We package chips for other companies in several plants, and need an automatic epoxy die bonder for our assembly lines.
It must take sawn dies off a wafer, put epoxy on the pads of a substrate strip and bond the dies there.

1. Volume: 200 machines a year.
2. Wafers: up to 8 inch (200 mm), on tape in film frames 276 mm across the flats with a 250 mm bore. An operator loads them by hand from the front.
3. Strips: 4-inch class, 92 to 102 mm wide, 200 to 300 mm long and 0.1 to 2 mm thick. A change of width must need no tools.
4. Strips arrive and leave in our magazines: 305 mm long, 110 mm wide and 200 mm high, with 18 slots at 10 mm pitch. A loaded magazine weighs up to 4 kg.
5. Rate: one die per second while wafer and strips last.
6. Placement within 50 microns. Bond force adjustable from 0.5 to 1.5 N.
7. Supply: 208 V single phase, 1300 W. Shop air at 0.6 MPa through 6 mm tube.
8. Space with the guards shut: 2.3 m along the line, 1.4 m deep and 2.3 m high.
9. Mass: 1200 kg at most. Our staff must be able to roll the machine into place over a flat floor and then level it.
10. Opening any guard, or pressing the stop button, must take the power from every motion. The computer must keep running.
11. It works in a clean room. Moving mechanisms must not shed paint or rust near the wafer.
12. Our own technicians must be able to exchange faulty drive electronics from the front within 15 minutes.

The designer's answer:

**What one second allows**

For each die the bond head goes down to the wafer and up, across to the strip, down and up, and back. The distance between wafer and strip therefore sets the rate, and I fix it first. Epoxy, wafer steps and strip feed must run beside this cycle.

**The wafer passes under the track**

With wafer and strip at one height, the table can't pass the track. To reach the front edge of an 8-inch wafer, the ring's centre goes 100 mm behind the pick point, and the ring's outside lies 180 mm beyond that. The pick point would then be 280 mm in front of the track bed, and 400 mm from the strip's middle.

I put the wafer at 996 mm and the strip at 1030 mm above the floor, so the ring sweeps under the track bed. The distance falls to 180 mm.

The table has 265 mm of travel in X and 229 mm in Y. About the pick point that is at least 114 mm each way, for a wafer radius of 100 mm. The ring's bore is 224 mm, and the ejector's 22 mm neck can stand 112 - 11 = 101 mm off centre.

**Driving the bond head**

A ball screw of 10 mm lead at 3000 rpm gives 0.5 m/s. Two 180 mm moves then take over 0.72 s. With 0.27 s of vertical moves nothing is left for vacuum or settling. At 2.5 m/s the screw would need 15,000 rpm.

I use an ironless linear motor with a tape scale. The moving head weighs about 2.3 kg:
- At 50 m/s² it needs 2.3 × 50 = 115 N, against a 300 N peak.
- One move takes 180/2500 + 2.5/50 = 0.12 s.
- The motor works for 0.2 s in each second, so its rms load is 115 × √0.2 = 51 N, against 80 N continuous.

If power fails at full speed, a hydraulic damper stops the head. It takes 0.5 × 2.3 × 2.5² = 7.2 J, plus 300 N × 12 mm = 3.6 J if the motor still pushes. It is rated for 20 J.

A voice coil moves the collet up and down, because its current sets the bond force. It gives 8 N, enough for 0.22 kg at 36 m/s². Bond X has only 20 mm of travel: the strip feed brings each column of pads, and X corrects the rest.

**Lifting a die and stretching the tape**

The film frame slides in between two rails. Two self-locking lifters draw it down 12 mm, to 10 mm below the hub's lip, which stretches the tape. Whether their 2 × 100 N are enough must be measured on the tape before release; if not, it needs stronger lifters. They hold without power, so the hood can be open while a frame goes in. Spring contacts feed them at the loading angle only, which saves a slip ring.

The needle rises 2.7 mm on an eccentric. The motor's 0.06 N m over 1.35 mm gives 44 N, less spring and friction. Rod and cam are hardened and ground where they rub. An air cylinder lowers the whole ejector by 86 mm, to 4 mm below the table, so that the table can leave over it.

**Two epoxy heads**

One head would have one second per pad, and 0.2 s of that goes on moving 20 mm down and up at 200 mm/s. Two heads give two seconds. Each syringe floats 2 mm on its own small guide. When the nozzle lands, a contact opens, so the gap is set from the strip itself and not from its nominal thickness.

**Strips of several widths**

The rear fence is fixed and the front rail moves by motor, for strips of 90 to 104 mm. Two jaws reach round the fence and grip the strip's rear edge. A copper strip of 300 × 102 × 2 mm weighs 0.55 kg. At 2 m/s² it needs 1.1 N, plus about 1.1 N of friction. The jaw's 12 N on two faces at a friction of 0.2 holds 4.8 N.

The magazine elevators move in Y as well as Z. Y brings the magazine to its door, and also shifts it 5 mm forward to line up a 102 mm strip with the fence. Z has 200 mm of travel, for slots that span 170 mm. The lifted parts and a loaded magazine weigh about 7.5 kg, or 75 N. The 5 mm screw gives 2π × 1.0 × 0.9 / 0.005 = 1130 N, and a brake holds it.

**Sixteen axes from two drives**

Sixteen axes use ball screws. I make only two sizes of drive, with 10 and 16 mm screws: ten small and six large per machine. Housings, nut blocks and end supports are milled from 6061-T6 aluminium. Servos, steppers, screws, profile rails, bearings, cameras and valves are bought.

**Base and frame**

A cast base would need a pattern and ageing for 200 pieces a year. I use 30 mm S235 plate, milled and nickel-plated, on twelve pads that are faced in one setting after the frame is welded. One plate would measure 855 × 1111 mm and weigh 224 kg. Three plates fit a common mill, and the heaviest is 81 kg before its cut-outs. The price is two seams, tied by 20 mm splice plates with 8 mm dowels.

The frame is sawn steel tube, welded and painted. The magazine beams stand out 438 mm. If a 100 kg person stands on the end of one, the root sees 981 × 438 / 8140 = 53 MPa, against a yield of 235 MPa. Covers are laser-cut and folded sheet, which needs no press tools.

**Power, leads and hoses**

The guard switches and the stop button drop a safety relay, whose two contactors cut the 48 V motor supply. The brakes are fed from that 48 V, so they close with it. Computer and 24 V logic stay on.

The motor of each screw drive has one hybrid lead with 12-pole plugs. Seven cable chains serve the wafer table, the dispensers and the bond head. The one under the wafer carriage has only 64 mm of height, so its radius is 24 mm, or 4.4 lead diameters. That is tight, and its life must be tested.

**Building and servicing it**

Apart from the ejector's air cylinder, which comes from below, and the epoxy heads, which come from the front, the mechanisms on the base go on from above. The upper frame is then lowered over them and held by eight M6 screws. Drive modules, computer, doors, covers, elevators, hood and leads follow. Each drive module sits in the front rack on two screws, with its plugs on its face. The upper rear panel is held by magnets.

**Check against the brief**

1. Volume: no process needs large tooling. Whether machining and assembly keep up with 200 machines a year has to be worked out.
2. Wafers: met for travel, with 1 mm between ejector neck and ring at the wafer's edge. Missed for the hose: at the wafer's front edge a bar under the table comes within 5 mm of the ejector's straight vacuum fitting, which leaves the hose no room to bend. An elbow fitting would cure this.
3. Strips: met for guiding every width without tools (90 to 104 mm, by motor) and for length (the pusher hands over strips from 190 mm). Missed for pads near the front edge of wide strips: they need other anvils, which are screwed down. The anvils must sit on pins, held by magnets, so that 63 + 10 = 73 mm wide ones go in by hand. Feeding 0.1 mm strips is to be tested.
4. Magazines: met for all 18 slots and 4 kg with strips up to 94 mm wide (48.5 mm from the middle to the posts, less 47 mm and 2 × 0.5 mm of play, leaves 0.5 mm), missed for wider ones. The posts that hold the magazine's rear corners reach 2.5 mm into the path of a 102 mm strip. Their lips must be cut away from the bottom slot up to the top one; what stays below and above holds the magazine as deep as before, at every width.
5. Rate: to be tested. The moves take 0.52 s, which leaves 0.48 s for vacuum, vision and settling.
6. Placement and force: to be tested. Across a 102 mm field a camera pixel is 19 microns.
7. Supply: air met for pressure, with 0.5 MPa after the regulator. Whether a 6 mm tube feeds four vacuum generators and the motor's cooling at once is to be tested. Power to be tested: logic, computer and monitor are rated at 515 W, which leaves 785 W for motors and losses.
8. Space: met, at 2.09 × 1.27 × 2.04 m.
9. Mass: 1020 kg by estimate, to be weighed. Rolling is missed. Evenly loaded, each of the four casters bears 255 kg against its 300 kg, but on three each would bear 340 kg. It needs casters for at least 400 kg; whether these fit under the frame has to be worked out, and rolling on them tested. Levelling is to be tested too: on the four screw feet, the present casters hang 5.5 mm clear of the floor.
10. Guards: met for the electric axes, missed for air. The valves stay on 24 V, so pusher, jaws and ejector can still move, with up to 39 N. A dump valve would cure this.
11. Clean room: met for the made metal parts of the mechanisms, which are plated, anodised or stainless, except the pusher's painted boss, which is far from the wafer, and the ejector's cam. The cam is bare C45 steel, greased, inside the ejector's body. It must be of hardened 440C stainless, and its wear on the rod tested. Missed for bought parts: the motors of screw drives, wafer ring, ejector and collet are painted, and so are the linear motor's coil and read head. They must be ordered without paint, the metal ones anodised or nickel-plated, the blackened set screws and lock nuts in stainless steel, and the blackened dampers nickel-plated. Rails and screws are bare bearing steel under lubricant, to be tested.
12. Exchange of drive electronics: met from the front for the drive modules, missed for the motor supply with its fuses, contactors and inrush limiter, for the interface boards, and for the motion card, whose leads plug in at the computer's back. All these are reached from the rear. The supply and its switchgear must move into the free space beside the drive modules, where room and cooling have to be worked out. All leads at the computer's back must be long enough to draw it out. A question to the buyer: may the interface boards stay at the rear, where their leads meet? The 15 minutes are to be tested.

Two of the weak spots come from my own choices, and the first is a miss that stays open. The anvils support a band 63 mm wide, so pads near the front edge of a 102 mm strip need wider anvils. There is one magazine at each end, and opening its door stops the whole machine.

**Open points**

The model that follows doesn't have these changes yet:
- Dump valve and casters hold up its release, because people could be hurt.
- Elbow, anvils, posts, cam, finishes of bought parts, set screws, lock nuts, motor supply with switchgear and the computer's leads hold it up too, because the brief is missed without them.
- The interface boards wait for the buyer's answer.

design.py (build123d, millimetres) builds the pieces and their assembly, and ends with product, the parts list, where each made piece names the folder of its shop programs. Its other words: bodies: what moves as one, the first standing still; joins: how the copies of a body hold; joints: a tree, each at 0 in the pose drawn; stops: copies that meet at the end of a range; loops: pins that close a linkage; couples: gears, screws, belts and cables; followers: pushed along until they touch; springs: their two ends; cables: drawn only; order: each copy with the way it comes from, and how far; show: about six seconds of the product at work; yearly: how many are made in a year; spec: the ratings, loads, sizes and flows of such a product; drives: what moves each axis; tools: tool points with their payload. Part 1 of 6:

FILE: design.py
"""Automatic epoxy die bonder for 8-inch wafers and 4-inch strips.

x runs along the track, y rearward from the front legs, z up from the floor.
Each station has its pieces, then a fit_...() function that places and screws them in the order of assembly.
A screw is stated once; the pieces that it passes and enters take their holes from it.
"""
import functools
import math
from collections import defaultdict, namedtuple
from contextlib import contextmanager

from build123d import *


# Cabinet
HALF_WIDTH, REAR, ROOF = 488, 1128, 1448  # over the posts and top rails
SKIN, THIN_SKIN, POST = 2, 1.5, 30
OPENING, LEG_W, LEG_D = 400, 50, 100  # half the width between the legs; a leg's section
FOOT_Z, FRAME_Z0, FRAME_Z1 = 94, 114, 655
BEAM_W, BEAM_H = 60, 40
RACK_Y, RACK_Z = 105, 180  # front face of the rack beams; top of the lower ones
PAD_ROWS = (135, 640, 800, 1078)
FRONT_POST_Y, MID_POST_Y = 0, 380
FLOOR_BEAM_Y, POWER_Y = 480, (620, 920)
SPRING_FOOT, SPRING_HEAD, HOOD_OPEN = (395, 1370), (35, 1000), 70  # (y, z) of the gas spring's eyes
CROSSBAR_Z, REAR_SILL_Z = 1260, 750
HOOD_Y, HOOD_Z, CREASE_Z, HOOD_TOP_Y, HOOD_X1 = -80, 955, 1078, 210, 146
WINDOW_X, HANDLE_X, HANDLE_Z = -175, -168, 1003
HOOD_SWITCH = (-12, 975)  # (y, z), at the hood's front edge
DESK_Y, DESK_Z, CONSOLE_Y = -60, 1040, 70
BAY_Y, BAY_Z = 200, 1200  # back and floor of the keyboard's bay
DOOR_PIN, DOOR_Z, DOOR_FACE_Y, DOOR_DEPTH = (470, -32), (118, 950), -48, 22
HINGE_ZS, HINGE_H, DOOR_OPEN = (230, 616), 39, 80
MODULE_X, MODULE_PITCH, MODULE_Y, MODULE_Z = -256, 87.5, 120, (208, 581)
SOCKET_X, SOCKET_ZS = 28, (531, 498, 465, 432, 381, 348, 315, 282)
PC_X, PC_Y, PC_W, PC_H, PC_D = 274, 125, 174, 422, 420

# Base
BASE_Z0, BASE_Z = 706, 736
BASE_FRONT, BASE_HALF, BASE_SEAM_X, BASE_SEAM_Y = -15, 390, -80, 720
WALL_X, CLAMP_HOLE = (-438, -398), 6.5  # plates too wide for the vise are screwed to the mill's table through such holes
LOW_PEDESTALS, HIGH_PEDESTALS, PEDESTAL_T = (-385, 15), (135, 365), 30
SPLICE_Z = (BASE_Z0 - 20, BASE_Z0)

# Working points
BOND_X, PICK_Y, WAFER_Z = 140, 365, 996
TRACK_Y, TRACK_Z, STRIP_W, STRIP_PLAY = 545, 1030, 92, 0.4

# Wafer table
RING_X, RING_Y = -10, 250
WAFER_X_RANGE, WAFER_Y_RANGE = (0, 265), (0, 229)
WAFER_Y_SCREW_X, WAFER_Y_NUT_Y, WAFER_Y_RAILS, WAFER_Y_BLOCKS = 102, 425, (-45, 310), (160, 345)
WAFER_X_SCREW_Y, WAFER_X_NUT_X, WAFER_X_RAILS, WAFER_X_BLOCKS = 453, -30, (101, 400), (-65, 25)
CARRIAGE_Z, TABLE_Z = (800, 816), (914, 926)
TURN_MOTOR = (101, 91)
RING_TEETH, PINION_TEETH, BELT_PITCH, BELT_Z = 170, 17, 5, (947, 956)
EJECTOR_LIFT, NEEDLE_LIFT, CAM_Z = 86, 2.7, 810  # it retreats below the table, which leaves over it for loading
FILM_FLATS, EXPANDER_LIFT = 276, 12  # an 8-inch film frame across its flats; raised, the ring holds it 1 above the hub
WAFER_CHAIN_Y, WAFER_CHAIN_BEND_X, UNDER_CHAIN_X, UNDER_CHAIN_BEND_Y = 47, 300, 263, 230

# Track and indexers
BED_Z, BED_X = (1004, 1016), (-440, 406)
WIDTH_RANGE, WIDTH_GUIDES, WIDTH_BLOCKS, WIDTH_SEAT_Z = (-12, 2), (-300, 255), (455, 487), 982
INDEXER_RAIL_Y, LANE_Z = 655, 988
INDEXERS = {"left": (-260, 715, (-130, 270), 1), "right": (80, 761, (-100, 300), -1)}  # place, lane, range, the motor's side
JAW_STROKE, OVER_PUSH, PUSHER_STROKE = 4, 3.5, 250  # the pusher hands strips from 190 long to the left jaw

# Dispensers
DISPENSER_X, STAGE_PITCH, HEAD_PITCH, NOZZLE_Y = -125, 120, 82, 500
DISPENSER_BED_Z, DISPENSER_RAILS = 1046, (830, 1030)
DISPENSER_Y_RANGE, DISPENSER_Z_RANGE = (-15, 95), (-20, 0)
COLUMN_Y, HEAD_PLATE_Y = (623, 635), (572, 579)
NOZZLE_FLOAT, OVER_TRAVEL, PAD_CAMERA_X = 2, 1, -375

# Bond stage
DECK_Z, DECK_RAILS, BRIDGE_X, BRIDGE_Z = 1149, (830, 1030), (50, 85), (1205, 1350)
COLLET_Y, COLLET_Z, BOND_CARRIAGE_Y = 400, 1042, 620
BOND_X_RANGE, BOND_Y_RANGE, BOND_Z_RANGE = (-10, 10), (-95, 205), (-48, 2)
OPTICS_X, LENS_Z, LENS_SEAT_Z, CAMERA_POST_X = (236, 256), 1250, (1320, 1340), (-440, -424)

# Magazine elevators
ELEVATOR_X, LOADER_X, LOADER_TOP, OUTRIGGER_YS, OUTRIGGER_Z = 675, 890, 1300, (445, 645), 647
ELEVATOR_Y_RANGE, ELEVATOR_Z_RANGE, PLATFORM_Z = (-200, 0), (-110, 90), 940
MAGAZINE, FINGER_ROOM = (305, 110, 200), 33
MOUTH_X = ELEVATOR_X - MAGAZINE[0] / 2
TRACK_END = MOUTH_X - 8  # the platform passes the rails' ends by 2

# Guides: rail width and height, height over the block, its gap, width and length, its holes along and across, thread and depth, rail's screw and pitch
# A rail is screwed through every second hole, or at its two ends; its other holes are not drawn
Guide = namedtuple("Guide", "name w h top gap block_w block_l along across thread deep screw pitch kg_m")
MINI_9 = Guide("9", 9, 6.5, 10, 2, 20, 29, 10, 15, 3, 3, 3, 40, 0.38)
MINI_12 = Guide("12", 12, 8, 13, 3, 27, 35, 15, 20, 3, 3.5, 3, 50, 0.65)
MINI_15 = Guide("15", 15, 10, 16, 4, 32, 42, 20, 25, 3, 4, 3, 80, 1.06)
HEAVY_15 = Guide("15H", 15, 15, 28, 4.3, 34, 61, 26, 26, 4, 5, 4, 120, 1.45)

# Screw drives: motor flange, pilot, bolt circle, shaft; screw, journal, drive end; bearing; nut; housing; the carriage's height over the seat
Drive = namedtuple("Drive", "name flange pilot circle shaft screw journal stub bearing bearing_l nut nut_l nut_pitch length width axis top bolt small end end_d end_l reach coupling")
SMALL = Drive("Small", 40, 30, 46, 8, 10, 8, 6, 22, 10, 20, 26, 28, 56, 42, 21, 44, 4, 3, 7, 19, 6, 24, 18)
LARGE = Drive("Large", 60, 50, 70, 14, 16, 12, 10, 32, 14, 28, 40, 38, 76, 62, 31, 64, 5, 4, 10, 26, 8, 32, 28)
BUFFER_L, SUPPORT_T, FIT, PRESS, LEAD_IN = 10, 14, 0.02, 0.01, 0.5
REAMER_RUN = (0.2, 1)  # the drill before a reamer is so much thinner, and goes so much deeper

# Screws: pitch, clearance hole, head, counterbore, key
Metric = namedtuple("Metric", "pitch clear head bore key")
METRIC = {2: Metric(0.4, 2.4, 3.8, 4.5, 1.5), 2.5: Metric(0.45, 2.9, 4.5, 5.5, 2), 3: Metric(0.5, 3.4, 5.5, 6.5, 2.5), 4: Metric(0.7, 4.5, 7, 8, 3),
          5: Metric(0.8, 5.5, 8.5, 10, 4), 6: Metric(1, 6.6, 10, 11, 5), 8: Metric(1.25, 9, 13, 15, 6), 10: Metric(1.5, 11, 16, 18, 8)}
CLINCH_NUTS = {3: (4.2, 1.4, 6.4, 1.5), 4: (5.4, 1.4, 7.9, 2), 6: (8.75, 2.2, 11.1, 4.1)}  # hole, shank, body and its height
RIVET_NUTS = {3: 5, 4: 6, 5: 7, 6: 9}  # hole
SOCKET_LENGTHS = {2: (6, 10), 2.5: (6, 8), 3: (5, 6, 8, 10, 12, 16, 20, 25, 30), 4: (6, 8, 10, 12, 16, 20, 25, 35, 55), 5: (12, 16, 20, 25, 35, 45, 50),
                  6: (8, 10, 16, 25, 35), 8: (20, 35), 10: (35,)}  # what the maker stocks
BUTTON_LENGTHS = {3: (5, 8), 4: (6, 10), 5: (12,)}

STEEL, SHEET, ALU, STAINLESS = "mild steel S235", "steel DC01", "aluminium 6061-T6", "stainless steel 304"
PAINT, NICKEL, DARK, ZINC, ANODISED, BLACK = "#c9cbcd paint", "#a39c8c nickel", "#55544f nickel", "#b9b8a2 zinc", "#b4b2aa aluminium", "#1e1e20 paint"
BLACK_PLASTIC, GREY_PLASTIC, WHITE_PLASTIC = "#1c1c1e plastic", "#77797c plastic", "#e4e2da plastic"
BLACK_ANODISED, SOLDER_MASK = "#1e1e20 aluminium", "#1d7a44 plastic"
UP, DOWN, LEFT, RIGHT, FRONT, BACK = (0, 0, 1), (0, 0, -1), (-1, 0, 0), (1, 0, 0), (0, -1, 0), (0, 1, 0)
CUT, HERE = Mode.SUBTRACT, Location()


# ---------------------------------------------------------------- Features

SKETCH_PLANES = {"X": (Plane.YZ, RIGHT), "Y": (Plane.XZ, BACK), "Z": (Plane.XY, UP)}


def across(axis, at):
    """The sketch plane across an axis: (y, z) across X, (x, z) across Y, (x, y) across Z."""
    plane, way = SKETCH_PLANES[axis]
    return Plane(Vector(way) * at, plane.x_dir, plane.z_dir)


def about(middle, size):
    return middle - size / 2, middle + size / 2


def grid(us, vs):
    return [(u, v) for u in us for v in vs]


def on_circle(d, count, start=0, centre=(0, 0)):
    turns = [math.radians(start + 360 * k / count) for k in range(count)]
    return [(centre[0] + d / 2 * math.cos(a), centre[1] + d / 2 * math.sin(a)) for a in turns]


def corners(u, v, r=0):
    return [(u[0], v[0], r), (u[1], v[0], r), (u[1], v[1], r), (u[0], v[1], r)]


def mirrored(half):
    """A whole outline from its right half."""
    return half + [(-p[0], *p[1:]) for p in reversed(half)]


def outline(plane, points, holes=(), hole_d=0):
    """A closed sketch through (u, v) or (u, v, corner radius), with a field of round holes."""
    with BuildSketch(plane) as sketch:
        Polygon(*[p[:2] for p in points], align=None)
        for u, v, r in (p for p in points if len(p) > 2 and p[2]):
            fillet(sketch.vertices().sort_by_distance((u, v, 0))[0], r)
    if not holes:
        return sketch.sketch
    rings = [Wire.make_circle(hole_d / 2, Plane(plane.from_local_coords(p), z_dir=plane.z_dir)) for p in holes]
    return Face(sketch.sketch.face().outer_wire(), rings)


def profile(axis, span, points, mode=Mode.ADD, holes=(), hole_d=0):
    """An outline extruded along an axis from span[0] to span[1]."""
    extrude(outline(across(axis, span[0]), points, holes, hole_d), span[1] - span[0], dir=SKETCH_PLANES[axis][1], mode=mode)


def block(x, y, z, mode=Mode.ADD, r=0, axis="Z"):
    """A box between limits, its edges along the axis rounded."""
    span, u, v = {"X": (x, y, z), "Y": (y, x, z), "Z": (z, x, y)}[axis]
    profile(axis, span, corners(u, v, r), mode)


def rounds(axis, span, d, centres=((0, 0),), mode=Mode.ADD):
    """Cylinders along an axis: bosses, or with CUT bores."""
    with BuildSketch(across(axis, span[0])) as sketch:
        with Locations(*centres):
            Circle(d / 2)
    extrude(sketch.sketch, span[1] - span[0], dir=SKETCH_PLANES[axis][1], mode=mode)


def turned(points, mode=Mode.ADD):
    """A half section (radius, z) revolved about z."""
    revolve(outline(Plane.XZ, points), Axis.Z, mode=mode)


def stepped(*steps, bore=0, lead=0):
    """A turned body from (diameter, z0, z1), one after the other; lead chamfers its two ends."""
    rim = [(d / 2, z) for d, z0, z1 in steps for z in (z0, z1)]
    (r0, z0), (r1, z1) = rim[0], rim[-1]
    if lead:
        rim = [(r0 - lead, z0), (r0, z0 + lead), *rim[1:-1], (r1, z1 - lead), (r1 - lead, z1)]
    turned([(bore / 2, z0), *rim, (bore / 2, z1)])


def lead_in(mouth, way, d):
    """Chamfers the mouth of a bore that runs on along way."""
    add(Solid.make_cone(d / 2 + LEAD_IN, d / 2, LEAD_IN, Plane(mouth, z_dir=way)), mode=CUT)


def tube(length, w, h, wall):
    """A hollow section along z."""
    block(about(0, w), about(0, h), (0, length), r=2 * wall)
    block(about(0, w - 2 * wall), about(0, h - 2 * wall), (0, length), CUT, r=wall)


def folded(axis, span, line, t, r=None):
    """Sheet folded along a line, the metal to its left; the inner radius is one thickness unless given."""
    r = r or t
    ways = [(Vector(b) - Vector(a)).normalized() for a, b in zip(line, line[1:])]
    near, far = [], []
    for point, a, b in zip(line, [ways[0], *ways], [*ways, ways[-1]]):
        shift = Vector(-a.Y - b.Y, a.X + b.X) * (t / (1 + a.dot(b)))
        turn = a.cross(b).Z
        radii = (0, 0) if abs(turn) < 1e-6 else (r + t, r) if turn > 0 else (r, r + t)
        near.append((*point, radii[0]))
        far.append((point[0] + shift.X, point[1] + shift.Y, radii[1]))
    profile(axis, span, near + far[::-1])


def pan(w, h, depth, t, holes=(), hole_d=0):
    """A panel with its face on y = 0, w wide and h high about the origin, and four flanges toward +y."""
    flat_w, flat_h = w / 2 - 2 * t, h / 2 - 2 * t
    for side in (-1, 1):
        folded("Z", about(0, 2 * flat_h - t), [(side * (flat_w - t), 0), (side * w / 2, 0), (side * w / 2, depth)][::side], t)
        folded("X", about(0, 2 * flat_w - t), [(depth, side * h / 2), (0, side * h / 2), (0, side * (flat_h - t))][::side], t)
    profile("Y", (0, t), corners((-flat_w, flat_w), (-flat_h, flat_h)), holes=holes, hole_d=hole_d)


def perforation(u, v, pitch):
    """Centres of a staggered field of holes."""
    rise = pitch * math.sqrt(3) / 2
    return [(u[0] + pitch * (i + j % 2 / 2), v[0] + rise * j) for j in range(int((v[1] - v[0]) / rise) + 1) for i in range(int((u[1] - u[0]) / pitch) + 1 - j % 2)]


# ---------------------------------------------------------------- Parts list, screws and order of assembly

Copy = namedtuple("Copy", "name piece place body")
Bore = namedtuple("Bore", "at way d depth pitch reamed")  # from its mouth inward; a pitch makes it a thread
Seat = namedtuple("Seat", "d way points into bite rail", defaults=[None])  # tapped holes that wait for a carriage
Dowels = namedtuple("Dowels", "d way points proud")  # pins that wait for the piece that they locate
MAKERS, PIECES, COPIES, BORES, STEPS = {}, {}, defaultdict(list), defaultdict(dict), [[]]
JOINS, JOINTS, STOPS, COUPLES, DRIVES, SPRINGS, FOLLOWERS, LOOPS, CABLES = ([] for _ in range(9))


def enter(name, maker, **entry):
    """Lists a piece; its function then also drills it for its screws."""
    @functools.cache
    def make():
        with BuildPart() as piece:
            add(maker())
            cutters = [cutter for bore in BORES[name].values() for cutter in bore_cutters(bore)]
            if cutters:
                add(cutters, mode=CUT)
        return piece.part
    MAKERS.setdefault(name, make)
    PIECES.setdefault(name, entry)
    return MAKERS[name]


def bore_cutters(bore):
    mouth = Plane(bore.at, z_dir=bore.way)
    if not bore.pitch and not bore.reamed:
        return [Solid.make_cylinder(bore.d / 2, bore.depth, mouth)]
    under, run = REAMER_RUN if bore.reamed else (bore.pitch, 2 * bore.pitch)
    return [Solid.make_cylinder(bore.d / 2, bore.depth, mouth), Solid.make_cylinder((bore.d - under) / 2, run, mouth.offset(bore.depth))]


def title(maker):
    return " ".join(word.upper() if word in ("x", "y", "z") else word for word in maker.__name__[5:].capitalize().split("_"))


def made(material, finish, **more):
    return lambda maker: enter(title(maker), maker, folder=maker.__name__[5:], material=material, finish=finish, **more)


def bought(sold_as, material, finish, grams=None, **more):
    return lambda maker: enter(title(maker), maker, bought=sold_as, material=material, finish=finish, **({"grams": grams} if grams else {}), **more)


def thread(d, pitch, start, end, male=True):
    return {"male": male, "d": d, "pitch": pitch, "from": list(start), "to": list(end)}


def spot(frame, point):
    return (frame * Pos(*point)).position


def heading(frame, way):
    return spot(frame, way) - frame.position


def listed(vector):
    return [round(v, 3) for v in vector]


def facing(origin, z=UP, x=None):
    """A place with its z, and if given its x, along these directions."""
    return Location(Plane(origin, x_dir=x, z_dir=z))


def copy_of(piece, place=HERE, body="frame"):
    COPIES[piece].append(Copy(f"{piece}-{len(COPIES[piece]) + 1}", piece, place, body))
    return COPIES[piece][-1]


def way_in(way, travel, then=None):
    """Straight from way, or round corners: then holds the further moves, from its place outward."""
    if not then:
        return {"from": listed(way), "travel": travel}
    return {"path": [listed(Vector(way) * travel), *map(listed, then if isinstance(then, list) else [then])]}


def step(copies, way, travel=60, then=None, **more):
    STEPS[-1].append({"put": [c.name for c in copies], **way_in(way, travel, then), **more})


def unit(fixed, moving, place, body, moving_body, way, travel=60, then=None):
    """The fixed and the moving part of a bought unit, in one step."""
    pair = copy_of(fixed, place, body), copy_of(moving, place, moving_body)
    step(pair, way, travel, then)
    return pair


def put(piece, place=HERE, body="frame", way=UP, travel=60, join=None, to=(), **more):
    """One copy at its place, as the next step; join names how it is fixed to the copies in to."""
    copy = copy_of(piece, place, body)
    step([copy], way, travel, **more)
    JOINS.extend([copy.name, other.name, join] for other in to)
    return copy


@contextmanager
def on_bench(name, way=UP, travel=100, then=None):
    """What is put inside is built aside, and comes in as one."""
    STEPS.append([])
    yield
    steps = STEPS.pop()
    STEPS[-1] += [{"group": name, "steps": steps}, {"put": ["@" + name], **way_in(way, travel, then)}]


def drill(copy, at, way, d, depth, pitch=0, reamed=False):
    back = copy.place.inverse()
    bore = Bore(tuple(listed(spot(back, at))), tuple(round(v, 6) for v in heading(back, way)), d, round(depth, 2), pitch, reamed)
    known, key = BORES[copy.piece], (tuple(round(v, 1) for v in bore.at), tuple(round(v, 2) for v in bore.way), d)
    if key not in known or pitch and bore.depth > known[key].depth:  # copies share their holes: the longest screw decides
        known[key] = bore


def make_screw(d, length, button):
    size = METRIC[d]
    high = 0.55 * d if button else d
    with BuildPart() as screw:
        if button:
            head = [(0.95 * d, 0), (0.95 * d, 0.15 * high), (0.75 * d, 0.7 * high), (0.4 * d, high)]
        else:
            head = [(size.head / 2, 0), (size.head / 2, 0.9 * high), (size.head / 2 - 0.1 * d, high)]
        turned([(0, -length), (d / 2, -length), (d / 2, 0), *head, (0, high)])
        profile("Z", (0.45 * high, high), on_circle(size.key * (0.8 if button else 1) / math.cos(math.pi / 6), 6), CUT)
    return screw.part


def screw_size(d, length, button):
    name = f"{'Button' if button else 'Socket'} screw M{d}x{length}"
    enter(name, lambda: make_screw(d, length, button), bought=f"{'ISO7380' if button else 'ISO4762'} M{d}x{length}", finish="stainless steel")
    return name


def make_clinch_nut(d):
    hole, shank, body, high = CLINCH_NUTS[d]
    with BuildPart() as nut:
        stepped((body, -high, 0), (hole + 0.08, 0, shank), bore=d)
    return nut.part


def make_rivet_nut(d, wall):
    with BuildPart() as nut:  # as set; its low head lies in the wall's face
        r = RIVET_NUTS[d] / 2
        turned([(d / 2 + 0.2, 0), (r + 0.04, 0), (r + 0.04, -wall), (r + 1.2, -wall), (r + 1.2, -wall - 1), (r, -wall - 1), (r, -wall - 1 - d), (d / 2, -wall - 1 - d), (d / 2, -wall - 1), (d / 2 + 0.2, -wall - 1)])
    return nut.part


def holds(item, copy):
    return copy.name in item.get("put", ()) or any(holds(inner, copy) for inner in item.get("steps", ()))


def own_steps(copy, steps):
    """The steps in which a sheet gets its clinch nuts, before it goes in."""
    for k, item in enumerate(steps):
        if item.get("group") == copy.name:
            return item["steps"]
        if "steps" in item and holds(item, copy):
            return own_steps(copy, item["steps"])
        if holds(item, copy):
            steps[k:k + 1] = [{"group": copy.name, "steps": [{"put": [copy.name]}]}, {**item, "put": ["@" + copy.name]}]
            return steps[k]["steps"]


def thin_wall_nuts(d, points, out, host, through):
    """Clinch nuts in a sheet, or rivet nuts in a tube. Gives how far behind the face their threads end."""
    wall, pitch = WALLS[host.piece], METRIC[d].pitch
    if host.piece in TUBES:
        name, hole, seat, end, join = f"Rivet nut M{d}x{wall}", RIVET_NUTS[d], 0, wall + 1 + d, "stake"
        enter(name, lambda: make_rivet_nut(d, wall), bought=f"knurled blind rivet nut M{d}, grip {wall}", material="steel", finish="zinc steel", set=True,
              threads=[thread(d, pitch, (0, 0, -wall - 1), (0, 0, -end), False)])
    else:
        hole, shank, _, high = CLINCH_NUTS[d]
        name, seat, end, join = f"Clinch nut M{d}", wall, wall + high, "press"
        enter(name, lambda: make_clinch_nut(d), bought=f"knurled self-clinching nut M{d}", material="steel", finish="zinc steel", threads=[thread(d, pitch, (0, 0, shank), (0, 0, -high), False)])
    nuts = [copy_of(name, facing(point - out * seat, out), host.body) for point in points]
    for point, nut in zip(points, nuts):
        drill(host, point, -out, hole, wall)
        JOINS.append([nut.name, host.name, join])
    names = [nut.name for nut in nuts]
    if seat:
        next(filter(None, (own_steps(host, steps) for steps in STEPS))).append({"put": names, **way_in(-out, 3)})
    else:
        STEPS[-1].insert(next((k for k, item in enumerate(STEPS[-1]) if any(holds(item, copy) for copy in through)), len(STEPS[-1])), {"put": names, **way_in(out, end + 1)})
    return end


def bolt(d, way, points, through, thick, into, frame=HERE, sunk=False, button=False, bite=None, then=None):
    """Screws M d that come from way. The points lie on the face of into; through is one copy or a stack, thick in all.
    sunk: the heads lie flush in counterbores, or so deep. A wall thinner than d gets nuts. Screws on the moving axes go in with threadlocker."""
    size, through = METRIC[d], [through] if isinstance(through, Copy) else through
    grip = thick - (d + 0.5 if sunk is True else sunk)
    out, screws, thin = heading(frame, way), [], WALLS.get(into.piece, d) < d
    points, lengths = [spot(frame, p) for p in points], (BUTTON_LENGTHS if button else SOCKET_LENGTHS)[d]
    if thin:
        end = thin_wall_nuts(d, points, out, into, through)
        length = min(n for n in lengths if n >= grip + end - 0.15)
    else:
        length = max(n for n in lengths if n <= grip + (bite or 2 * d + 0.5))
        if sunk is True and length - grip < d:  # a deeper counterbore gives the thread its length
            grip = length - min(bite or 2 * d, 1.2 * d)
    name = screw_size(d, length, button)
    for point in points:
        for copy in through:
            drill(copy, point + out * thick, -out, size.clear, thick)
        if sunk:
            drill(through[0], point + out * thick, -out, size.bore, thick - grip)
        if not thin:
            drill(into, point, -out, d, length - grip + 1.5 * size.pitch, size.pitch)
        screws.append(copy_of(name, facing(point + out * grip, out), into.body))
    step(screws, out, length + 2, then)


def spare_screws(d, way, points, into, frame=HERE, **more):
    """Screws that keep the threads for options that this machine lacks."""
    bolt(d, way, points, [], 0, into, frame, **more)


def fasten(carriage, thick, *seats, sunk=True):
    """Screws a carriage down on its guide blocks and its nut block."""
    for seat in seats:
        bolt(seat.d, seat.way, seat.points, carriage, thick, seat.into, sunk=sunk, bite=seat.bite)


def stud(piece, point, way, into, frame=HERE, depth=None, then=None, travel=None):
    """A bought part that screws in by its own thread, its shoulder on the point."""
    own, at, out = PIECES[piece]["threads"][0], spot(frame, point), heading(frame, way)
    drill(into, at, -out, own["d"], depth or -own["to"][2] + 1.5 * own["pitch"], own["pitch"])
    return put(piece, facing(at, out), into.body, out, travel or 2 - own["to"][2], then=then)


def make_dowel(d, length):
    with BuildPart() as pin:
        stepped((d, 0, length), lead=0.1 * d)
    return pin.part


def dowel(d, length, proud, way, points, into, frame=HERE):
    """Pins pressed into reamed holes until they stand so proud. The points lie on the face of into."""
    name, out, points = f"Dowel {d}x{length}", heading(frame, way), [spot(frame, p) for p in points]
    enter(name, lambda: make_dowel(d, length), bought=f"ISO2338 {d}x{length}", finish="ground steel")
    pins = [copy_of(name, facing(point - out * (length - proud), out), into.body) for point in points]
    for point, pin in zip(points, pins):
        drill(into, point, -out, d, length - proud, reamed=True)
        JOINS.append([pin.name, into.name, "press"])
    step(pins, out, length + 2)
    return Dowels(d, out, points, proud)


def locate(copy, pins):
    """Reams a piece for the dowels that it is set on."""
    for point in pins.points:
        drill(copy, point, pins.way, pins.d, pins.proud + 1, reamed=True)


def make_panel_nut(d):
    with BuildPart() as nut:
        profile("Z", (-3, 0), on_circle(round(1.15 * d + 3.5, 1), 6))
        rounds("Z", (-3, 0), d, mode=CUT)
    return nut.part


def panel_mount(piece, places, panel, t):
    """Bought parts through holes in a sheet t thick, each with its nut behind; the places lie on the sheet's face."""
    own, out = PIECES[piece]["threads"][0], heading(places[0], UP)
    d, nut = own["d"], f"Panel nut M{own['d']}x{own['pitch']}"
    enter(nut, lambda: make_panel_nut(d), bought=nut.lower(), material="brass", finish="nickel", threads=[thread(d, own["pitch"], (0, 0, 0), (0, 0, -3), False)])
    for place in places:
        drill(panel, place.position, -out, d + 0.2, t)
    step([copy_of(piece, place) for place in places], out, 45)
    step([copy_of(nut, place * Pos(0, 0, -t)) for place in places], -out, 45)


def make_set_screw(d, length):
    with BuildPart() as screw:
        turned([(0, -length), (0.3 * d, -length), (d / 2, 0.2 * d - length), (d / 2, 0), (0, 0)])
        profile("Z", (-0.5 * d, 0), on_circle(0.58 * d, 6), CUT)
    return screw.part


def set_screw(d, length, tip, way, hub, wall, frame=HERE, past=0.5):
    """A set screw through the hub's wall, its tip on the shaft."""
    name, at, out = f"Set screw M{d}x{length}", spot(frame, tip), heading(frame, way)
    enter(name, lambda: make_set_screw(d, length), bought=f"ISO4026 M{d}x{length}", finish="blackened steel")
    drill(hub, at + out * wall, -out, d, wall + past, METRIC[d].pitch)
    put(name, facing(at + out * length, out), hub.body, out, wall + 2)


def level(z, points):
    return [(x, y, z) for x, y in points]


def upright(y, points):
    return [(x, y, z) for x, z in points]


def sideways(x, points):
    return [(x, y, z) for y, z in points]


def slide(name, on, at, axis, span, **more):
    JOINTS.append({"name": name, "type": "slide", "on": on, "moves": name, "at": listed(at), "axis": listed(axis), "range": list(span), **more})


def hinge(name, on, at, axis, **more):
    JOINTS.append({"name": name, "type": "hinge", "on": on, "moves": name, "at": listed(at), "axis": listed(axis), **more})


def stop(joint, at, a, b):
    STOPS.append({"joint": joint, "at": at, "between": [a.name, b.name]})


def powered(joint, fixed, moving, rated, peak, speed, brake=False):
    DRIVES.append({"joint": joint, "by": [fixed.name, moving.name], "rated": rated, "peak": peak, "speed": speed, "brake": brake})


def copies(piece):
    return [copy.place * MAKERS[piece]() for copy in COPIES[piece]]


# ---------------------------------------------------------------- Guides and screw drives, shared by all stations


def make_rail(g, length):
    with BuildPart() as rail:
        waist = [(g.w / 2, 0), (g.w / 2, 0.45 * g.h), (0.42 * g.w, 0.62 * g.h), (g.w / 2, 0.8 * g.h), (g.w / 2, g.h)]
        profile("X", about(0, length), mirrored(waist))
    return rail.part


def make_guide_block(g):
    with BuildPart() as runner:
        block(about(0, 0.68 * g.block_l), about(0, g.block_w), (g.gap, g.top))
        block(about(0, g.block_l), about(0, g.block_w - 1), (g.gap, g.top - 0.5))  # end caps with wipers
        block(about(0, g.block_l), about(0, g.w + 0.2), (0, g.h + 0.1), CUT)
    return runner.part


def guide(g, bed, body, origin, axis, normal, lanes, places, span, frame=HERE, risers=(), under=0, ends=2):
    """Rails on the bed at the lanes across the axis, each with blocks at the places along it; body may name one for each place.
    The first rail is pushed against two pins; the second is tightened last, with the carriage on it."""
    at = frame * facing(origin, normal, axis)
    start, end = min(places) + span[0] - g.block_l / 2 - ends, max(places) + span[1] + g.block_l / 2 + ends
    length, out = round(end - start), heading(at, UP)
    rail_name, block_name = f"Rail {g.name}x{length}", f"Block {g.name}"
    sold_as = f"profile rail and carriage, size {g.name}, cut to length"
    enter(rail_name, lambda: make_rail(g, length), bought=sold_as, material="bearing steel", finish="ground steel", grams=round(g.kg_m * length))
    enter(block_name, lambda: make_guide_block(g), bought=sold_as, material="bearing steel", finish="ground steel", grams=round(g.kg_m * g.block_l * 1.6))
    gaps = max(int((length - 12) // g.pitch), 1)
    holes = [(start + end) / 2 + min(g.pitch, length - 12) * (k - gaps / 2) for k in range(gaps + 1)]
    seats, datum = [], lanes[0] + (g.w / 2 + 1.5) * (1 if lanes[0] > lanes[-1] else -1)
    dowel(3, 8, min(g.gap - 0.5, 3), UP, level(0, grid((start + 8, end - 8), [datum])), risers[0] if risers else bed, at)
    for k, lane in enumerate(lanes):
        rail = put(rail_name, at * Pos((start + end) / 2, lane), bed.body, out, 30)
        bolt(g.screw, UP, [(x, lane, -under) for x in holes], [rail, *risers[k:k + 1]], g.h + under, bed, at, sunk=True)
        for x, carrier in zip(places, [body] * len(places) if isinstance(body, str) else body):
            runner = put(block_name, at * Pos(x, lane), carrier, heading(at, RIGHT), end - x + g.block_l / 2 + 1, then=out * 200)
            taps = [spot(runner.place, p) for p in level(g.top, grid(about(0, g.along), about(0, g.across)))]
            seats.append(Seat(g.thread, out, taps, runner, g.deep, rail))
    return seats


def make_drive_housing(s):
    """Carries the fixed bearing in its face at x = 0 and the motor at its far end; the coupling lies open between them."""
    with BuildPart() as housing:
        block((-s.length, 0), about(0, s.width), (0, 2 * s.axis))
        block((12 - s.length, -s.bearing_l - 4), about(0, s.width), (s.axis + 7, 2 * s.axis), CUT)
        rounds("X", (-s.length, 0), s.bearing, [(0, s.axis)], CUT)
        rounds("X", (-s.length, 3 - s.length), s.pilot, [(0, s.axis)], CUT)
        lead_in((0, 0, s.axis), LEFT, s.bearing)
        lead_in((-s.length, 0, s.axis), RIGHT, s.pilot)
    return housing.part


def make_nut_block(s):
    with BuildPart() as holder:
        block(about(0, s.nut_l), about(0, s.nut_pitch + 10), (s.axis - s.nut / 2 - 4, s.top))
        rounds("X", about(0, s.nut_l), s.nut, [(0, s.axis)], CUT)
        lead_in((s.nut_l / 2, 0, s.axis), LEFT, s.nut)
    return holder.part


def make_end_support(s):
    with BuildPart() as support:
        neck = s.end_d / 2 + 3
        profile("X", (0, SUPPORT_T), mirrored([(s.width / 2, 0), (s.width / 2, 12), (neck, 12), (neck, 2 * s.axis)]))
        rounds("X", (0, SUPPORT_T), s.end_d - 3, [(0, s.axis)], CUT)
        rounds("X", (0, s.end_l + 1), s.end_d - PRESS, [(0, s.axis)], CUT)  # the bearing is pressed in
        lead_in((0, 0, s.axis), RIGHT, s.end_d - PRESS)
    return support.part


def make_ring(bore, d, z0, z1, lead=0):
    with BuildPart() as ring:
        stepped((d, z0, z1), bore=bore, lead=lead)
    return ring.part


def make_fixed_bearing(s):
    """Outer ring with its oval flange; z points along the screw."""
    with BuildPart() as outer:
        stepped((s.bearing - FIT, -s.bearing_l, 1), lead=LEAD_IN)
        block(about(0, s.bearing + 16), about(0, s.bearing + 1), (0, 3), r=9)
        rounds("Z", (-s.bearing_l, 3), s.journal + 5.1, mode=CUT)
    return outer.part


def make_ball_screw(s, length):
    with BuildPart() as screw:
        stepped((s.stub, s.reach + 2 - s.length, -s.bearing_l - 7), (s.journal, -s.bearing_l - 7, 3), (s.screw, 3, length), (s.end, length, length + s.end_l + 1), lead=LEAD_IN)
    return screw.part


def make_ball_nut(s):
    with BuildPart() as nut:
        stepped((s.nut - FIT, 1 - s.nut_l, 0), (s.nut_pitch + 8, 0, 5), bore=s.screw + 0.2, lead=LEAD_IN)
        block(about(0, 60), about(0, s.nut + 2), (-s.nut_l, 5), Mode.INTERSECT)
    return nut.part


def make_coupling(s):
    with BuildPart() as coupling:
        d, half = s.bearing - 4, s.coupling / 2
        stepped((d, -half, -2), (d - 3, -2, 2), (d, 2, half))
        rounds("Z", (-half, -0.5), s.shaft, mode=CUT)
        rounds("Z", (0.5, half), s.stub, mode=CUT)
    return coupling.part


def make_servo(s, length):
    """Square body for a round encoder cap; the flange's face is z = 0."""
    with BuildPart() as motor:
        half, waist = s.flange / 2, s.flange / 2 - 2.1 * s.bolt
        block(about(0, s.flange), about(0, s.flange), (-5, 0), r=3)
        profile("Z", (18 - length, -5), mirrored([(waist, -half), (waist, -waist - 1), (waist + 1, -waist), (half, -waist), (half, waist), (waist + 1, waist), (waist, waist + 1), (waist, half)]))
        stepped((s.pilot - FIT, -1, 2.5), lead=LEAD_IN)
        rounds("Z", (-20, 2.5), s.shaft + 0.1, mode=CUT)
    return motor.part


def make_encoder_cap(s, length):
    with BuildPart() as cap:
        stepped((s.flange - 2, -length, 18 - length))
        if s is LARGE:  # vents
            rounds("Z", (-length, 2 - length), 2.5, [p for d in (14, 22, 30, 38) for p in on_circle(d, d * 2 // 3)], CUT)
    return cap.part


def make_pin(d, z0, z1):
    with BuildPart() as pin:
        turned([(0, z0), (d / 2, z0), (d / 2, z1 - 0.06 * d), (0.44 * d, z1), (0, z1)])
    return pin.part


@bought("urethane buffer 7 x 10 with stud M3", "rubber", "#c8862c rubber", threads=[thread(3, 0.5, (0, 0, 0), (0, 0, -4))])
def make_buffer():
    with BuildPart() as buffer:
        stepped((3, -4, 0), (7, 0, BUFFER_L))
    return buffer.part


# It stays 8 behind the buffer's face, and switches 4 before the stop: there its magnet gives 4.4 mT.
@bought("Hall-effect home sensor M4 x 0.5, 5 V 10 mA, switches at 4 mT, with plug", "stainless steel", "stainless steel", threads=[thread(4, 0.5, (0, 0, 0), (0, 0, -12))])
def make_home_sensor():
    with BuildPart() as sensor:
        stepped((4, -12, 0), (6, 0, 2))
    return sensor.part


@bought("MAGNET 5x3", "neodymium magnet", "nickel")
def make_home_magnet():
    return make_ring(0, 5, 0, 3, 0.2)


def home_magnet(point, way, into, frame=HERE):
    """Glued in, flush with the face that looks at the sensor."""
    at, out = spot(frame, point), heading(frame, way)
    drill(into, at, -out, 5.1, 3)
    put("Home magnet", facing(at - out * 3, out), into.body, out, 5, "glue", [into])


Motor = namedtuple("Motor", "name drive length torque peak brake grams sold_as")
SERVO = Motor("Servo 40", SMALL, 85, 0.32, 0.95, False, 500, "servo motor 40 mm, 48 V 100 W 3 A, 0.32 N m, with encoder")
BRAKED_SERVO = Motor("Braked servo 40", SMALL, 88, 0.16, 0.48, True, 550, "servo motor 40 mm, 48 V 50 W 1.5 A, 0.16 N m, with encoder and 24 V spring brake")
BIG_SERVO = Motor("Servo 60", LARGE, 100, 1.27, 2.5, False, 1400, "servo motor 60 mm, 48 V 250 W 6 A, 1.27 N m, with encoder")
STEPPER = Motor("Stepper 60", LARGE, 75, 1.0, 1.5, False, 950, "three-phase stepper motor 60 mm, 48 V 3 A, 1 N m, with encoder")
BRAKED_STEPPER = Motor("Braked stepper 60", LARGE, 100, 1.0, 1.5, True, 1350, "three-phase stepper motor 60 mm, 48 V 3 A, 1 N m, with encoder and 24 V spring brake")
LEADS, SENSOR_LEADS = {}, {}  # joint: the body, place and radius of its motor's encoder cap; the way of its home sensor's lead


def list_drive(s):
    for name, maker in (("drive housing", make_drive_housing), ("nut block", make_nut_block), ("end support", make_end_support)):
        enter(f"{s.name} {name}", functools.partial(maker, s), folder=f"{s.name.lower()}_{name.replace(' ', '_')}", material=ALU, finish=ANODISED)
    fixed = dict(bought=f"flanged double-row angular contact bearing, bore {s.journal}", material="bearing steel", finish="ground steel")
    enter(f"{s.name} fixed bearing", lambda: make_fixed_bearing(s), **fixed)
    enter(f"{s.name} fixed bearing ring", lambda: make_ring(s.journal, s.journal + 5, -s.bearing_l, 3), **fixed)
    floating = dict(bought=f"deep groove ball bearing {s.end} x {s.end_d} x {s.end_l}", material="bearing steel", finish="ground steel")
    enter(f"{s.name} end bearing", lambda: make_ring(s.end + 5.1, s.end_d, 0, s.end_l, 0.3), **floating)
    enter(f"{s.name} end bearing ring", lambda: make_ring(s.end, s.end + 5, 0, s.end_l), **floating)
    enter(f"{s.name} lock nut", lambda: make_ring(s.journal, s.journal + 6, -6, 0), bought=f"precision lock nut M{s.journal} x 1", material="steel", finish="blackened steel",
          threads=[thread(s.journal, 1, (0, 0, 0), (0, 0, -6), False)])
    enter(f"{s.name} coupling", lambda: make_coupling(s), bought=f"disc coupling {s.shaft} to {s.stub} with set screws", material="aluminium", finish="aluminium")


def screw_axis(joint, motor, lead, bed, origin, axis, normal, side, span, speed, frame=HERE, spare=0, **more):
    """A ball screw drive on the bed, its nut block over the origin, its motor toward side x axis. Gives the seat for the carriage.
    spare sets the motor further off; a second support, without a bearing, then carries the buffer."""
    s, rotor = motor.drive, joint + " screw"
    at = frame * facing(origin, normal, Vector(axis) * -side)
    near, far = sorted(-side * v for v in span)
    limit, end = near - s.nut_l / 2 - BUFFER_L, far + s.nut_l / 2 + BUFFER_L
    face, high, feet = limit - spare, 2 * s.axis - 5, about(0, s.width - 2 * s.bolt - 1)
    length, out, along = round(end - face), heading(at, UP), heading(at, RIGHT)
    on_axis = lambda x: at * facing((x, 0, s.axis), RIGHT, BACK)
    screw_name, nut_name = f"Ball screw {s.screw}x{lead}x{length}", f"Ball nut {s.screw}x{lead}"
    sold = dict(bought=f"ball screw and nut {s.screw} x {lead}, cut to length", material="bearing steel")
    enter(screw_name, lambda: make_ball_screw(s, length), finish="bright steel", threads=[thread(s.journal, 1, (0, 0, -s.bearing_l - 7), (0, 0, 1 - s.bearing_l))], **sold)
    enter(nut_name, lambda: make_ball_nut(s), finish="grey steel", **sold)
    enter(motor.name, lambda: make_servo(s, motor.length), bought=motor.sold_as, material="aluminium", finish=BLACK, grams=motor.grams)
    enter(motor.name + " rotor", lambda: make_pin(s.shaft, -19.5, s.reach), bought=motor.sold_as, material="steel", finish="ground steel")
    enter(motor.name + " encoder", lambda: make_encoder_cap(s, motor.length), bought=motor.sold_as, material="PBT-GF30", finish="#c4c6c8 plastic" if s is SMALL else BLACK_PLASTIC)
    pins = [dowel(4, 10, 5, UP, level(0, grid(xs, [0])), bed, at) for xs in ((face - 8, face - s.length + 8), [end + SUPPORT_T / 2], [limit - SUPPORT_T / 2])[:2 + bool(spare)]]
    with on_bench(joint + " drive", out, 80):
        housing = put(f"{s.name} drive housing", at * Pos(face, 0), bed.body)
        outer, inner = unit(f"{s.name} fixed bearing", f"{s.name} fixed bearing ring", on_axis(face), bed.body, rotor, along)
        bolt(s.small, RIGHT, sideways(face, grid(about(0, s.bearing + 8), [s.axis])), outer, 3, housing, at, bite=6)
        backstop = put(f"{s.name} end support", at * Pos(limit - SUPPORT_T, 0), bed.body, along) if spare else housing
        near_buffer = stud("Buffer", (limit, 0, high), RIGHT, backstop, at)
        stud("Home sensor", (limit, -8, high), RIGHT, backstop, at, s.bearing_l + 4)
        with on_bench(joint + " nut", along, spare + 60):
            screw, nut = copy_of(screw_name, on_axis(face), rotor), copy_of(nut_name, on_axis(s.nut_l / 2), joint)
            step([screw, nut], along)
            with on_bench(joint + " nut block", -along, s.nut_l + 60 - face):
                holder = put(f"{s.name} nut block", at, joint)
                home_magnet((-s.nut_l / 2, -8, high), LEFT, holder, at)
            bolt(s.small, RIGHT, sideways(s.nut_l / 2, grid(about(0, s.nut_pitch), [s.axis])), nut, 5, holder, at)
        put(f"{s.name} lock nut", on_axis(face - s.bearing_l), rotor, -along, s.length)
        middle = face - s.length + s.reach + 1
        coupling = put(f"{s.name} coupling", on_axis(middle), rotor, -along, s.length)
        case, shaft, cap = (copy_of(motor.name + part, on_axis(face - s.length), body) for part, body in (("", bed.body), (" rotor", rotor), (" encoder", bed.body)))
        step([case, shaft, cap], -along, 40)
        bolt(s.bolt, LEFT, sideways(face - s.length, on_circle(s.circle, 2, 45, (0, s.axis))), case, 5, housing, at, bite=7)
        for x, d in ((middle - s.coupling / 4 - 1, s.shaft), (middle + s.coupling / 4 + 1, s.stub)):
            set_screw(s.small, 5, (x, 0, s.axis + d / 2), UP, coupling, (s.bearing - 4 - d) / 2, at)
        with on_bench(joint + " end", along, 30):
            support = put(f"{s.name} end support", at * Pos(end, 0), bed.body)
            end_outer, end_inner = unit(f"{s.name} end bearing", f"{s.name} end bearing ring", on_axis(end + 1), bed.body, rotor, -along)
            far_buffer = stud("Buffer", (end, 0, high), LEFT, support, at)
    for foot, own in zip((housing, support, backstop), pins):
        locate(foot, own)
    JOINS.append([end_outer.name, support.name, "press"])
    JOINS.append([end_inner.name, screw.name, "press"])
    bolt(s.bolt, UP, level(0, [(face - s.bearing_l - 10, feet[0]), (face - s.length + 18, feet[1])]), housing, s.axis + 7, bed, at)
    for foot, x in ((support, end), (backstop, limit - SUPPORT_T))[:1 + bool(spare)]:
        bolt(s.bolt, UP, level(0, grid([x + SUPPORT_T / 2], feet)), foot, 12, bed, at)
    slide(joint, bed.body, spot(at, (0, 0, s.axis)), heading(frame, axis), span, **more)
    hinge(rotor, bed.body, on_axis(face).position, heading(frame, axis))
    COUPLES.append({"follows": rotor, "drive": joint, "ratio": -360 / lead, "between": [screw.name, nut.name], "unit": True})
    stop(joint, -side * near, holder, near_buffer)
    stop(joint, -side * far, holder, far_buffer)
    thrust = 2000 * math.pi * 0.9 / lead
    powered(joint, case, shaft, round(motor.torque * thrust), round(motor.peak * thrust), speed, motor.brake)
    LEADS[joint] = (bed.body, case.place * Pos(0, 0, 9 - motor.length), s.flange / 2 - 1)
    leaves, beside, plug = face + 12 if spare else face - s.bearing_l - 10, -s.width / 2 - 4, face - s.length - motor.length + 9
    SENSOR_LEADS[joint] = [spot(at, p) for p in ((limit - 12, -8, high), (leaves, -8, high), (leaves, beside, high), (plug, beside, high), (plug, 1 - s.flange / 2, s.axis))]
    return Seat(s.bolt, out, [spot(at, (x, y, s.top)) for x, y in grid([-s.nut_l / 4], about(0, s.nut_pitch))], holder, 2 * s.bolt)


def make_chain(w, h, radius, upper, lower):
    """A cable chain bent about the origin, open toward -x; the links' side plates are h high, with crossbars between."""
    with BuildPart() as groove:
        rounds("Y", about(0, 1.6), 1.2 * h + 2, [(-0.35 * h, 0)])
        rounds("Y", about(0, 1.6), 1.2 * h, [(-0.35 * h, 0)], CUT)
        block((-0.1 * h, h), about(0, 1.6), about(0, 1.1 * h), Mode.INTERSECT)
    joint = groove.part
    with BuildPart() as chain:
        pitch, inner, outer = 0.95 * h, radius - h / 2, radius + h / 2
        for y in (about(-w / 2 + 1.5, 3), about(w / 2 - 1.5, 3)):
            profile("Y", y, [(-lower, -outer), (outer, -outer, outer - 0.1), (outer, outer, outer - 0.1), (-upper, outer), (-upper, inner), (inner, inner, inner - 0.1), (inner, -inner, inner - 0.1), (-lower, -inner)])
        bend = round(math.pi * radius / pitch)
        links = [Pos(-pitch * k, 0, radius) for k in range(1, int(upper / pitch))] + [Pos(-pitch * k, 0, -radius) for k in range(1, int(lower / pitch))]
        links += [Rot(0, 180 * k / bend, 0) * Pos(0, 0, radius) for k in range(bend + 1)]
        with Locations(*[link * Pos(pitch / 2 * (link.position.X < 0), 0, z) for link in links for z in about(0, h - 3.5)]):
            Box(0.45 * pitch, w - 4, 2)
        with Locations(*[link * Pos(0, y, 0) for link in links for y in about(0, w)]):  # the links' round ends
            add(joint, mode=CUT)
        block((-upper, 14 - upper), about(0, w - 4), (inner, inner + 2))  # end brackets
        block((-lower, 14 - lower), about(0, w - 4), (-outer, 2 - outer))
    return chain.part


def cable_chain(piece, place, holder, foot, way, bite=None):
    """Screws a chain's fixed end to the holder."""
    chain = put(piece, place, holder.body, way, 100)
    bolt(3, UP, [foot], chain, 2, holder, place, bite=bite)
    drill(chain, spot(place, foot) + Vector(0, 0, 2), UP, 7, 130)  # the key reaches it through the open links


# ---------------------------------------------------------------- Welded frame and base

LEG_X, REAR_LEG_Y, POST_X = OPENING + LEG_W / 2, REAR - LEG_D, HALF_WIDTH - POST / 2
EARTHS = defaultdict(list)
CAP_T, POST_CAP_T, SPRING_PAD_T, LUG_ZS = 4, 10, 12, (FRAME_Z0 + 50, FRAME_Z1 - 50)
LEFT_POST_Z, RIGHT_POST_Z = HOOD_Z - 3 - POST_CAP_T, DESK_Z - SKIN - POST_CAP_T
PADS = {"Left base": grid((-350, -120), PAD_ROWS[:2]), "Right base": grid((-15, 260), PAD_ROWS[:2]), "Rear base": grid((-300, 260), PAD_ROWS[2:])}
TUBES = {  # length, width, height and wall of the sawn hollow sections
    "Leg": (FRAME_Z1 - CAP_T - FRAME_Z0, LEG_W, LEG_D, 4), "Side beam": (REAR_LEG_Y - LEG_D, LEG_W, LEG_D, 4),
    "Cross beam": (2 * OPENING, BEAM_W, BEAM_H, 4), "Upper rack beam": (2 * OPENING, BEAM_W, BEAM_H, 4), "Lower rack beam": (2 * OPENING, BEAM_W, BEAM_H, 4),
    "Power beam": (2 * OPENING, BEAM_W, BEAM_H, 4), "Outrigger": (LOADER_X - 2 - OPENING - LEG_W, BEAM_W, BEAM_H, 4),
    "Left post": (LEFT_POST_Z - FRAME_Z0, POST, POST, 2), "Right post": (RIGHT_POST_Z - FRAME_Z0, POST, POST, 2),
    "Mid post": (ROOF - POST - FRAME_Z0, POST, POST, 2), "Rear post": (ROOF - POST - FRAME_Z0, POST, POST, 2), "Top rail": (REAR - MID_POST_Y, POST, POST, 2),
    "Side rail": (REAR - MID_POST_Y - 2 * POST, POST, POST, 2),
    "Hinge rail": (2 * HALF_WIDTH - 2 * POST, POST, POST, 2), "Rear rail": (2 * HALF_WIDTH - 2 * POST, POST, POST, 2), "Crossbar": (2 * HALF_WIDTH - 2 * POST, POST, POST, 2)}
WALLS = {**{name: size[3] for name, size in TUBES.items()}, "Power plate": 3,  # what is too thin to tap for some screws
         **dict.fromkeys(("Catch bracket", "Chain shelf", "Computer stay", "Console", "Hood", "Hood cheek", "Input cover", "Interface panel", "Loader door", "Loader front", "Roof"), SKIN),
         **dict.fromkeys(("Computer back", "Computer case", "Computer front", "Computer lid", "Control panel", "Left panel", "Module tray", "Right panel"), THIN_SKIN)}


def make_frame_tube(name):
    with BuildPart() as member:
        tube(*TUBES[name])
    return member.part


@made(STEEL, PAINT)
def make_foot_plate():
    with BuildPart() as plate:
        block(about(0, 96), (0, 220), (0, FRAME_Z0 - FOOT_Z), r=6)
    return plate.part

@made(STEEL, PAINT)
def make_leg_cap():
    with BuildPart() as cap:
        block(about(0, LEG_W), about(0, LEG_D), (0, CAP_T), r=8)
    return cap.part


@made(STEEL, PAINT)
def make_post_cap():
    with BuildPart() as cap:
        block(about(0, POST), about(0, POST), (0, POST_CAP_T), r=4)
    return cap.part


@made(STEEL, PAINT)
def make_post_lug():
    with BuildPart() as lug:
        block(about(0, 40), about(0, 22), (0, HALF_WIDTH - POST - OPENING - LEG_W), r=2)
    return lug.part


@made(STEEL, PAINT)
def make_base_pad():
    with BuildPart() as pad:  # all twelve are faced to one plane after welding
        stepped((40, 0, BASE_Z0 - FRAME_Z1))
    return pad.part


@made(SHEET, PAINT)
def make_sill():
    with BuildPart() as sill:
        folded("X", about(0, 2 * OPENING), [(RACK_Y, 128), (5, 128), (5, FRAME_Z0 + 1)], SKIN)
    return sill.part


@made(SHEET, PAINT)
def make_side_liner():
    with BuildPart() as liner:
        block((0, REAR_LEG_Y - LEG_D), (0, FRAME_Z1 - FRAME_Z0 - 2 * LEG_D), (0, SKIN))
    return liner.part


@made(SHEET, PAINT)
def make_liner_rib():
    with BuildPart() as rib:  # welded on instead of pressed
        block(about(0, 88), about(0, 14), (0, 3), r=6.9)
    return rib.part


@bought("self-adhesive rating plate 68 x 25", "aluminium", "#6d7074 aluminium")
def make_rating_plate():
    with BuildPart() as plate:
        block(about(0, 68), about(0, 25), (0, 0.5), r=2)
    return plate.part


@made(SHEET, "#55575a paint")
def make_rack_floor():
    with BuildPart() as floor:
        block(about(0, 2 * OPENING - 2), (RACK_Y + BEAM_H, FLOOR_BEAM_Y), about(RACK_Z - 12, THIN_SKIN))
    return floor.part


@made("galvanised steel DX51D", ZINC)
def make_switch_bracket():
    with BuildPart() as bracket:
        folded("X", (-30, 18), [(66, BASE_Z0), (48, BASE_Z0), (48, FRAME_Z1), (12, FRAME_Z1), (12, 638)], THIN_SKIN)
        block((-10, 18), (40, 66), (638, BASE_Z0), CUT)
    return bracket.part


@bought("levelling foot M16 with lock nut, 80 across, 15 kN", "steel", "#26262a rubber", 620, threads=[thread(16, 2, (0, 0, 0), (0, 0, -40))])
def make_levelling_foot():
    with BuildPart() as foot:
        turned([(0, -40), (8, -40), (8, 0), (13, 0), (13, 13), (8, 13), (8, FOOT_Z - 28), (16, FOOT_Z - 26), (40, FOOT_Z - 12), (40, FOOT_Z), (0, FOOT_Z)])
    return foot.part


@bought("plate caster, wheel 65, 300 kg", "steel", "#26262a paint", 900)
def make_caster():
    with BuildPart() as caster:  # hangs clear of the floor when the feet are down
        block(about(0, 80), about(0, 80), (-5, 0), r=8)
        rounds("Z", (-18, -5), 56)
        for x in ((-24, -20), (20, 24)):
            profile("X", x, [(-18, -18), (18, -18), (28, -64, 8), (4, -68, 8)])
        rounds("X", (-20, 20), 65, [(16, -56)])
    return caster.part


@made(STEEL, NICKEL)
def make_left_base():
    with BuildPart() as base:  # the base is three plates, each within the mill's travel
        profile("Z", (BASE_Z0, BASE_Z), [(-BASE_HALF, BASE_FRONT), (BASE_SEAM_X, BASE_FRONT), (BASE_SEAM_X, BASE_SEAM_Y), (WALL_X[0] - 5, BASE_SEAM_Y), (WALL_X[0] - 5, 52), (-BASE_HALF, 52, 10)])
        block((-291, -226), (6, 100), (BASE_Z0, BASE_Z), CUT, r=10)
        block((-291, -226), (6, 183), (BASE_Z - 22, BASE_Z), CUT, r=10)
        block((-205, -165), (100, 160), (BASE_Z - 8, BASE_Z), CUT, r=10)
        rounds("Z", (BASE_Z0, BASE_Z), CLAMP_HOLE, grid((-370, -140), (240, 440, 630)), CUT)
    return base.part


@made(STEEL, NICKEL)
def make_right_base():
    with BuildPart() as base:
        block((BASE_SEAM_X, BASE_HALF), (BASE_FRONT, BASE_SEAM_Y), (BASE_Z0, BASE_Z))
        block((87, 167), (BASE_FRONT - 20, 110), (BASE_Z - 22, BASE_Z), CUT, r=10)  # room under the Y motor
        block((200, 270), (45, 90), (BASE_Z0, BASE_Z), CUT, r=12)  # cable ways
        block((-72, -48), (44, 80), (BASE_Z0, BASE_Z), CUT, r=10)
        rounds("Z", (BASE_Z0, BASE_Z), CLAMP_HOLE, grid((0, 350), (200, 420, 630)), CUT)
    return base.part


@made(STEEL, NICKEL)
def make_rear_base():
    with BuildPart() as base:
        block(about(0, 824), (BASE_SEAM_Y, REAR - 32), (BASE_Z0, BASE_Z))
        block((-200, 60), (REAR - 56, REAR), (BASE_Z0, BASE_Z), CUT, r=10)  # cable way
        rounds("Z", (BASE_Z0, BASE_Z), CLAMP_HOLE, grid((-340, -50, 310), (810, 1000)), CUT)
    return base.part


@made(STEEL, NICKEL)
def make_long_splice():
    with BuildPart() as splice:  # screws and dowels make the base's plates one across their seams
        block((BASE_SEAM_X - 50, BASE_SEAM_X + 85), (PAD_ROWS[0] + 65, PAD_ROWS[1] - 30), SPLICE_Z)
    return splice.part


@made(STEEL, NICKEL)
def make_cross_splice():
    with BuildPart() as splice:
        block(about(0, 760), about(BASE_SEAM_Y, 112), SPLICE_Z)
    return splice.part


@made(STEEL, DARK)
def make_left_wall():
    with BuildPart() as wall:
        profile("X", WALL_X, [(55, BASE_Z), (650, BASE_Z), (650, BED_Z[0]), (540, BED_Z[0]), (540, WIDTH_SEAT_Z, 10), (130, WIDTH_SEAT_Z), (130, 900, 10), (55, 900)])
        block(WALL_X, (440, 600), (790, 930), CUT, r=20, axis="X")
        rounds("X", WALL_X, CLAMP_HOLE, grid((110, 250, 380), (770, 870)) + [(625, 860)], CUT)
    return wall.part


def make_pedestal(top):
    """Carries the indexer beam on its nose, under which the wafer table passes."""
    with BuildPart() as pedestal:
        nose = LANE_Z - 20
        profile("X", about(0, PEDESTAL_T), [(730, BASE_Z), (1030, BASE_Z), (1030, top), (810, top), (810, nose, 10), (670, nose), (670, nose - 30), (730, nose - 30, 10)])
        block(about(0, PEDESTAL_T), (800, 960), (790, 920), CUT, r=25, axis="X")
        rounds("X", about(0, PEDESTAL_T), CLAMP_HOLE, grid((765, 995), (770, 850, 930)), CUT)
    return pedestal.part


@made(STEEL, NICKEL)
def make_low_pedestal():
    return make_pedestal(DISPENSER_BED_Z - 16)


@made(STEEL, NICKEL)
def make_high_pedestal():
    return make_pedestal(DECK_Z - 16)


@made(STEEL, NICKEL)
def make_front_column():
    with BuildPart() as column:
        profile("Y", (-5, 21), [(-146, BASE_Z), (-89, BASE_Z), (-89, 756), (-128, 756, 10), (-122, 912, 10), (-107, 932, 8), (-68, 932), (-68, 948), (-172, 948), (-172, 932), (-151, 912, 10)])
    return column.part


@made(STEEL, NICKEL)
def make_right_column():
    with BuildPart() as column:
        profile("Y", (-10, 22), [(349, BASE_Z), (390, BASE_Z), (390, 954), (358, 954), (358, 946), (376, 918, 10), (362, 899), (362, 757, 10)])
    return column.part


@made(STEEL, PAINT)
def make_spring_pad():
    with BuildPart() as pad:  # spreads the gas spring's thrust
        block(about(0, 60), about(0, 22), (0, SPRING_PAD_T), r=4)
    return pad.part


@bought("weld tab 6.3 for an earth lead", "steel", "bright steel")
def make_earth_tab():
    with BuildPart() as tab:
        block((-8, 0.4), about(0, 8), (0, 0.8))
        block(about(0, 0.8), about(0, 6.3), (0, 9))
    return tab.part


def earth_tab(name, place, host):
    """Welded on and kept bare of paint; the leads find it by its name."""
    EARTHS[name].append((host.body, spot(place, (0, 0, 8)), spot(place, (0, 0, 16 if host.body == "frame" else 40))))
    weld("Earth tab", place, heading(place, UP), host, body=host.body, travel=12)


def weld(piece, place, way, *to, body="frame", **more):
    return put(piece, place, body, way, join="weld", to=to, **more)  # MIG, in a jig
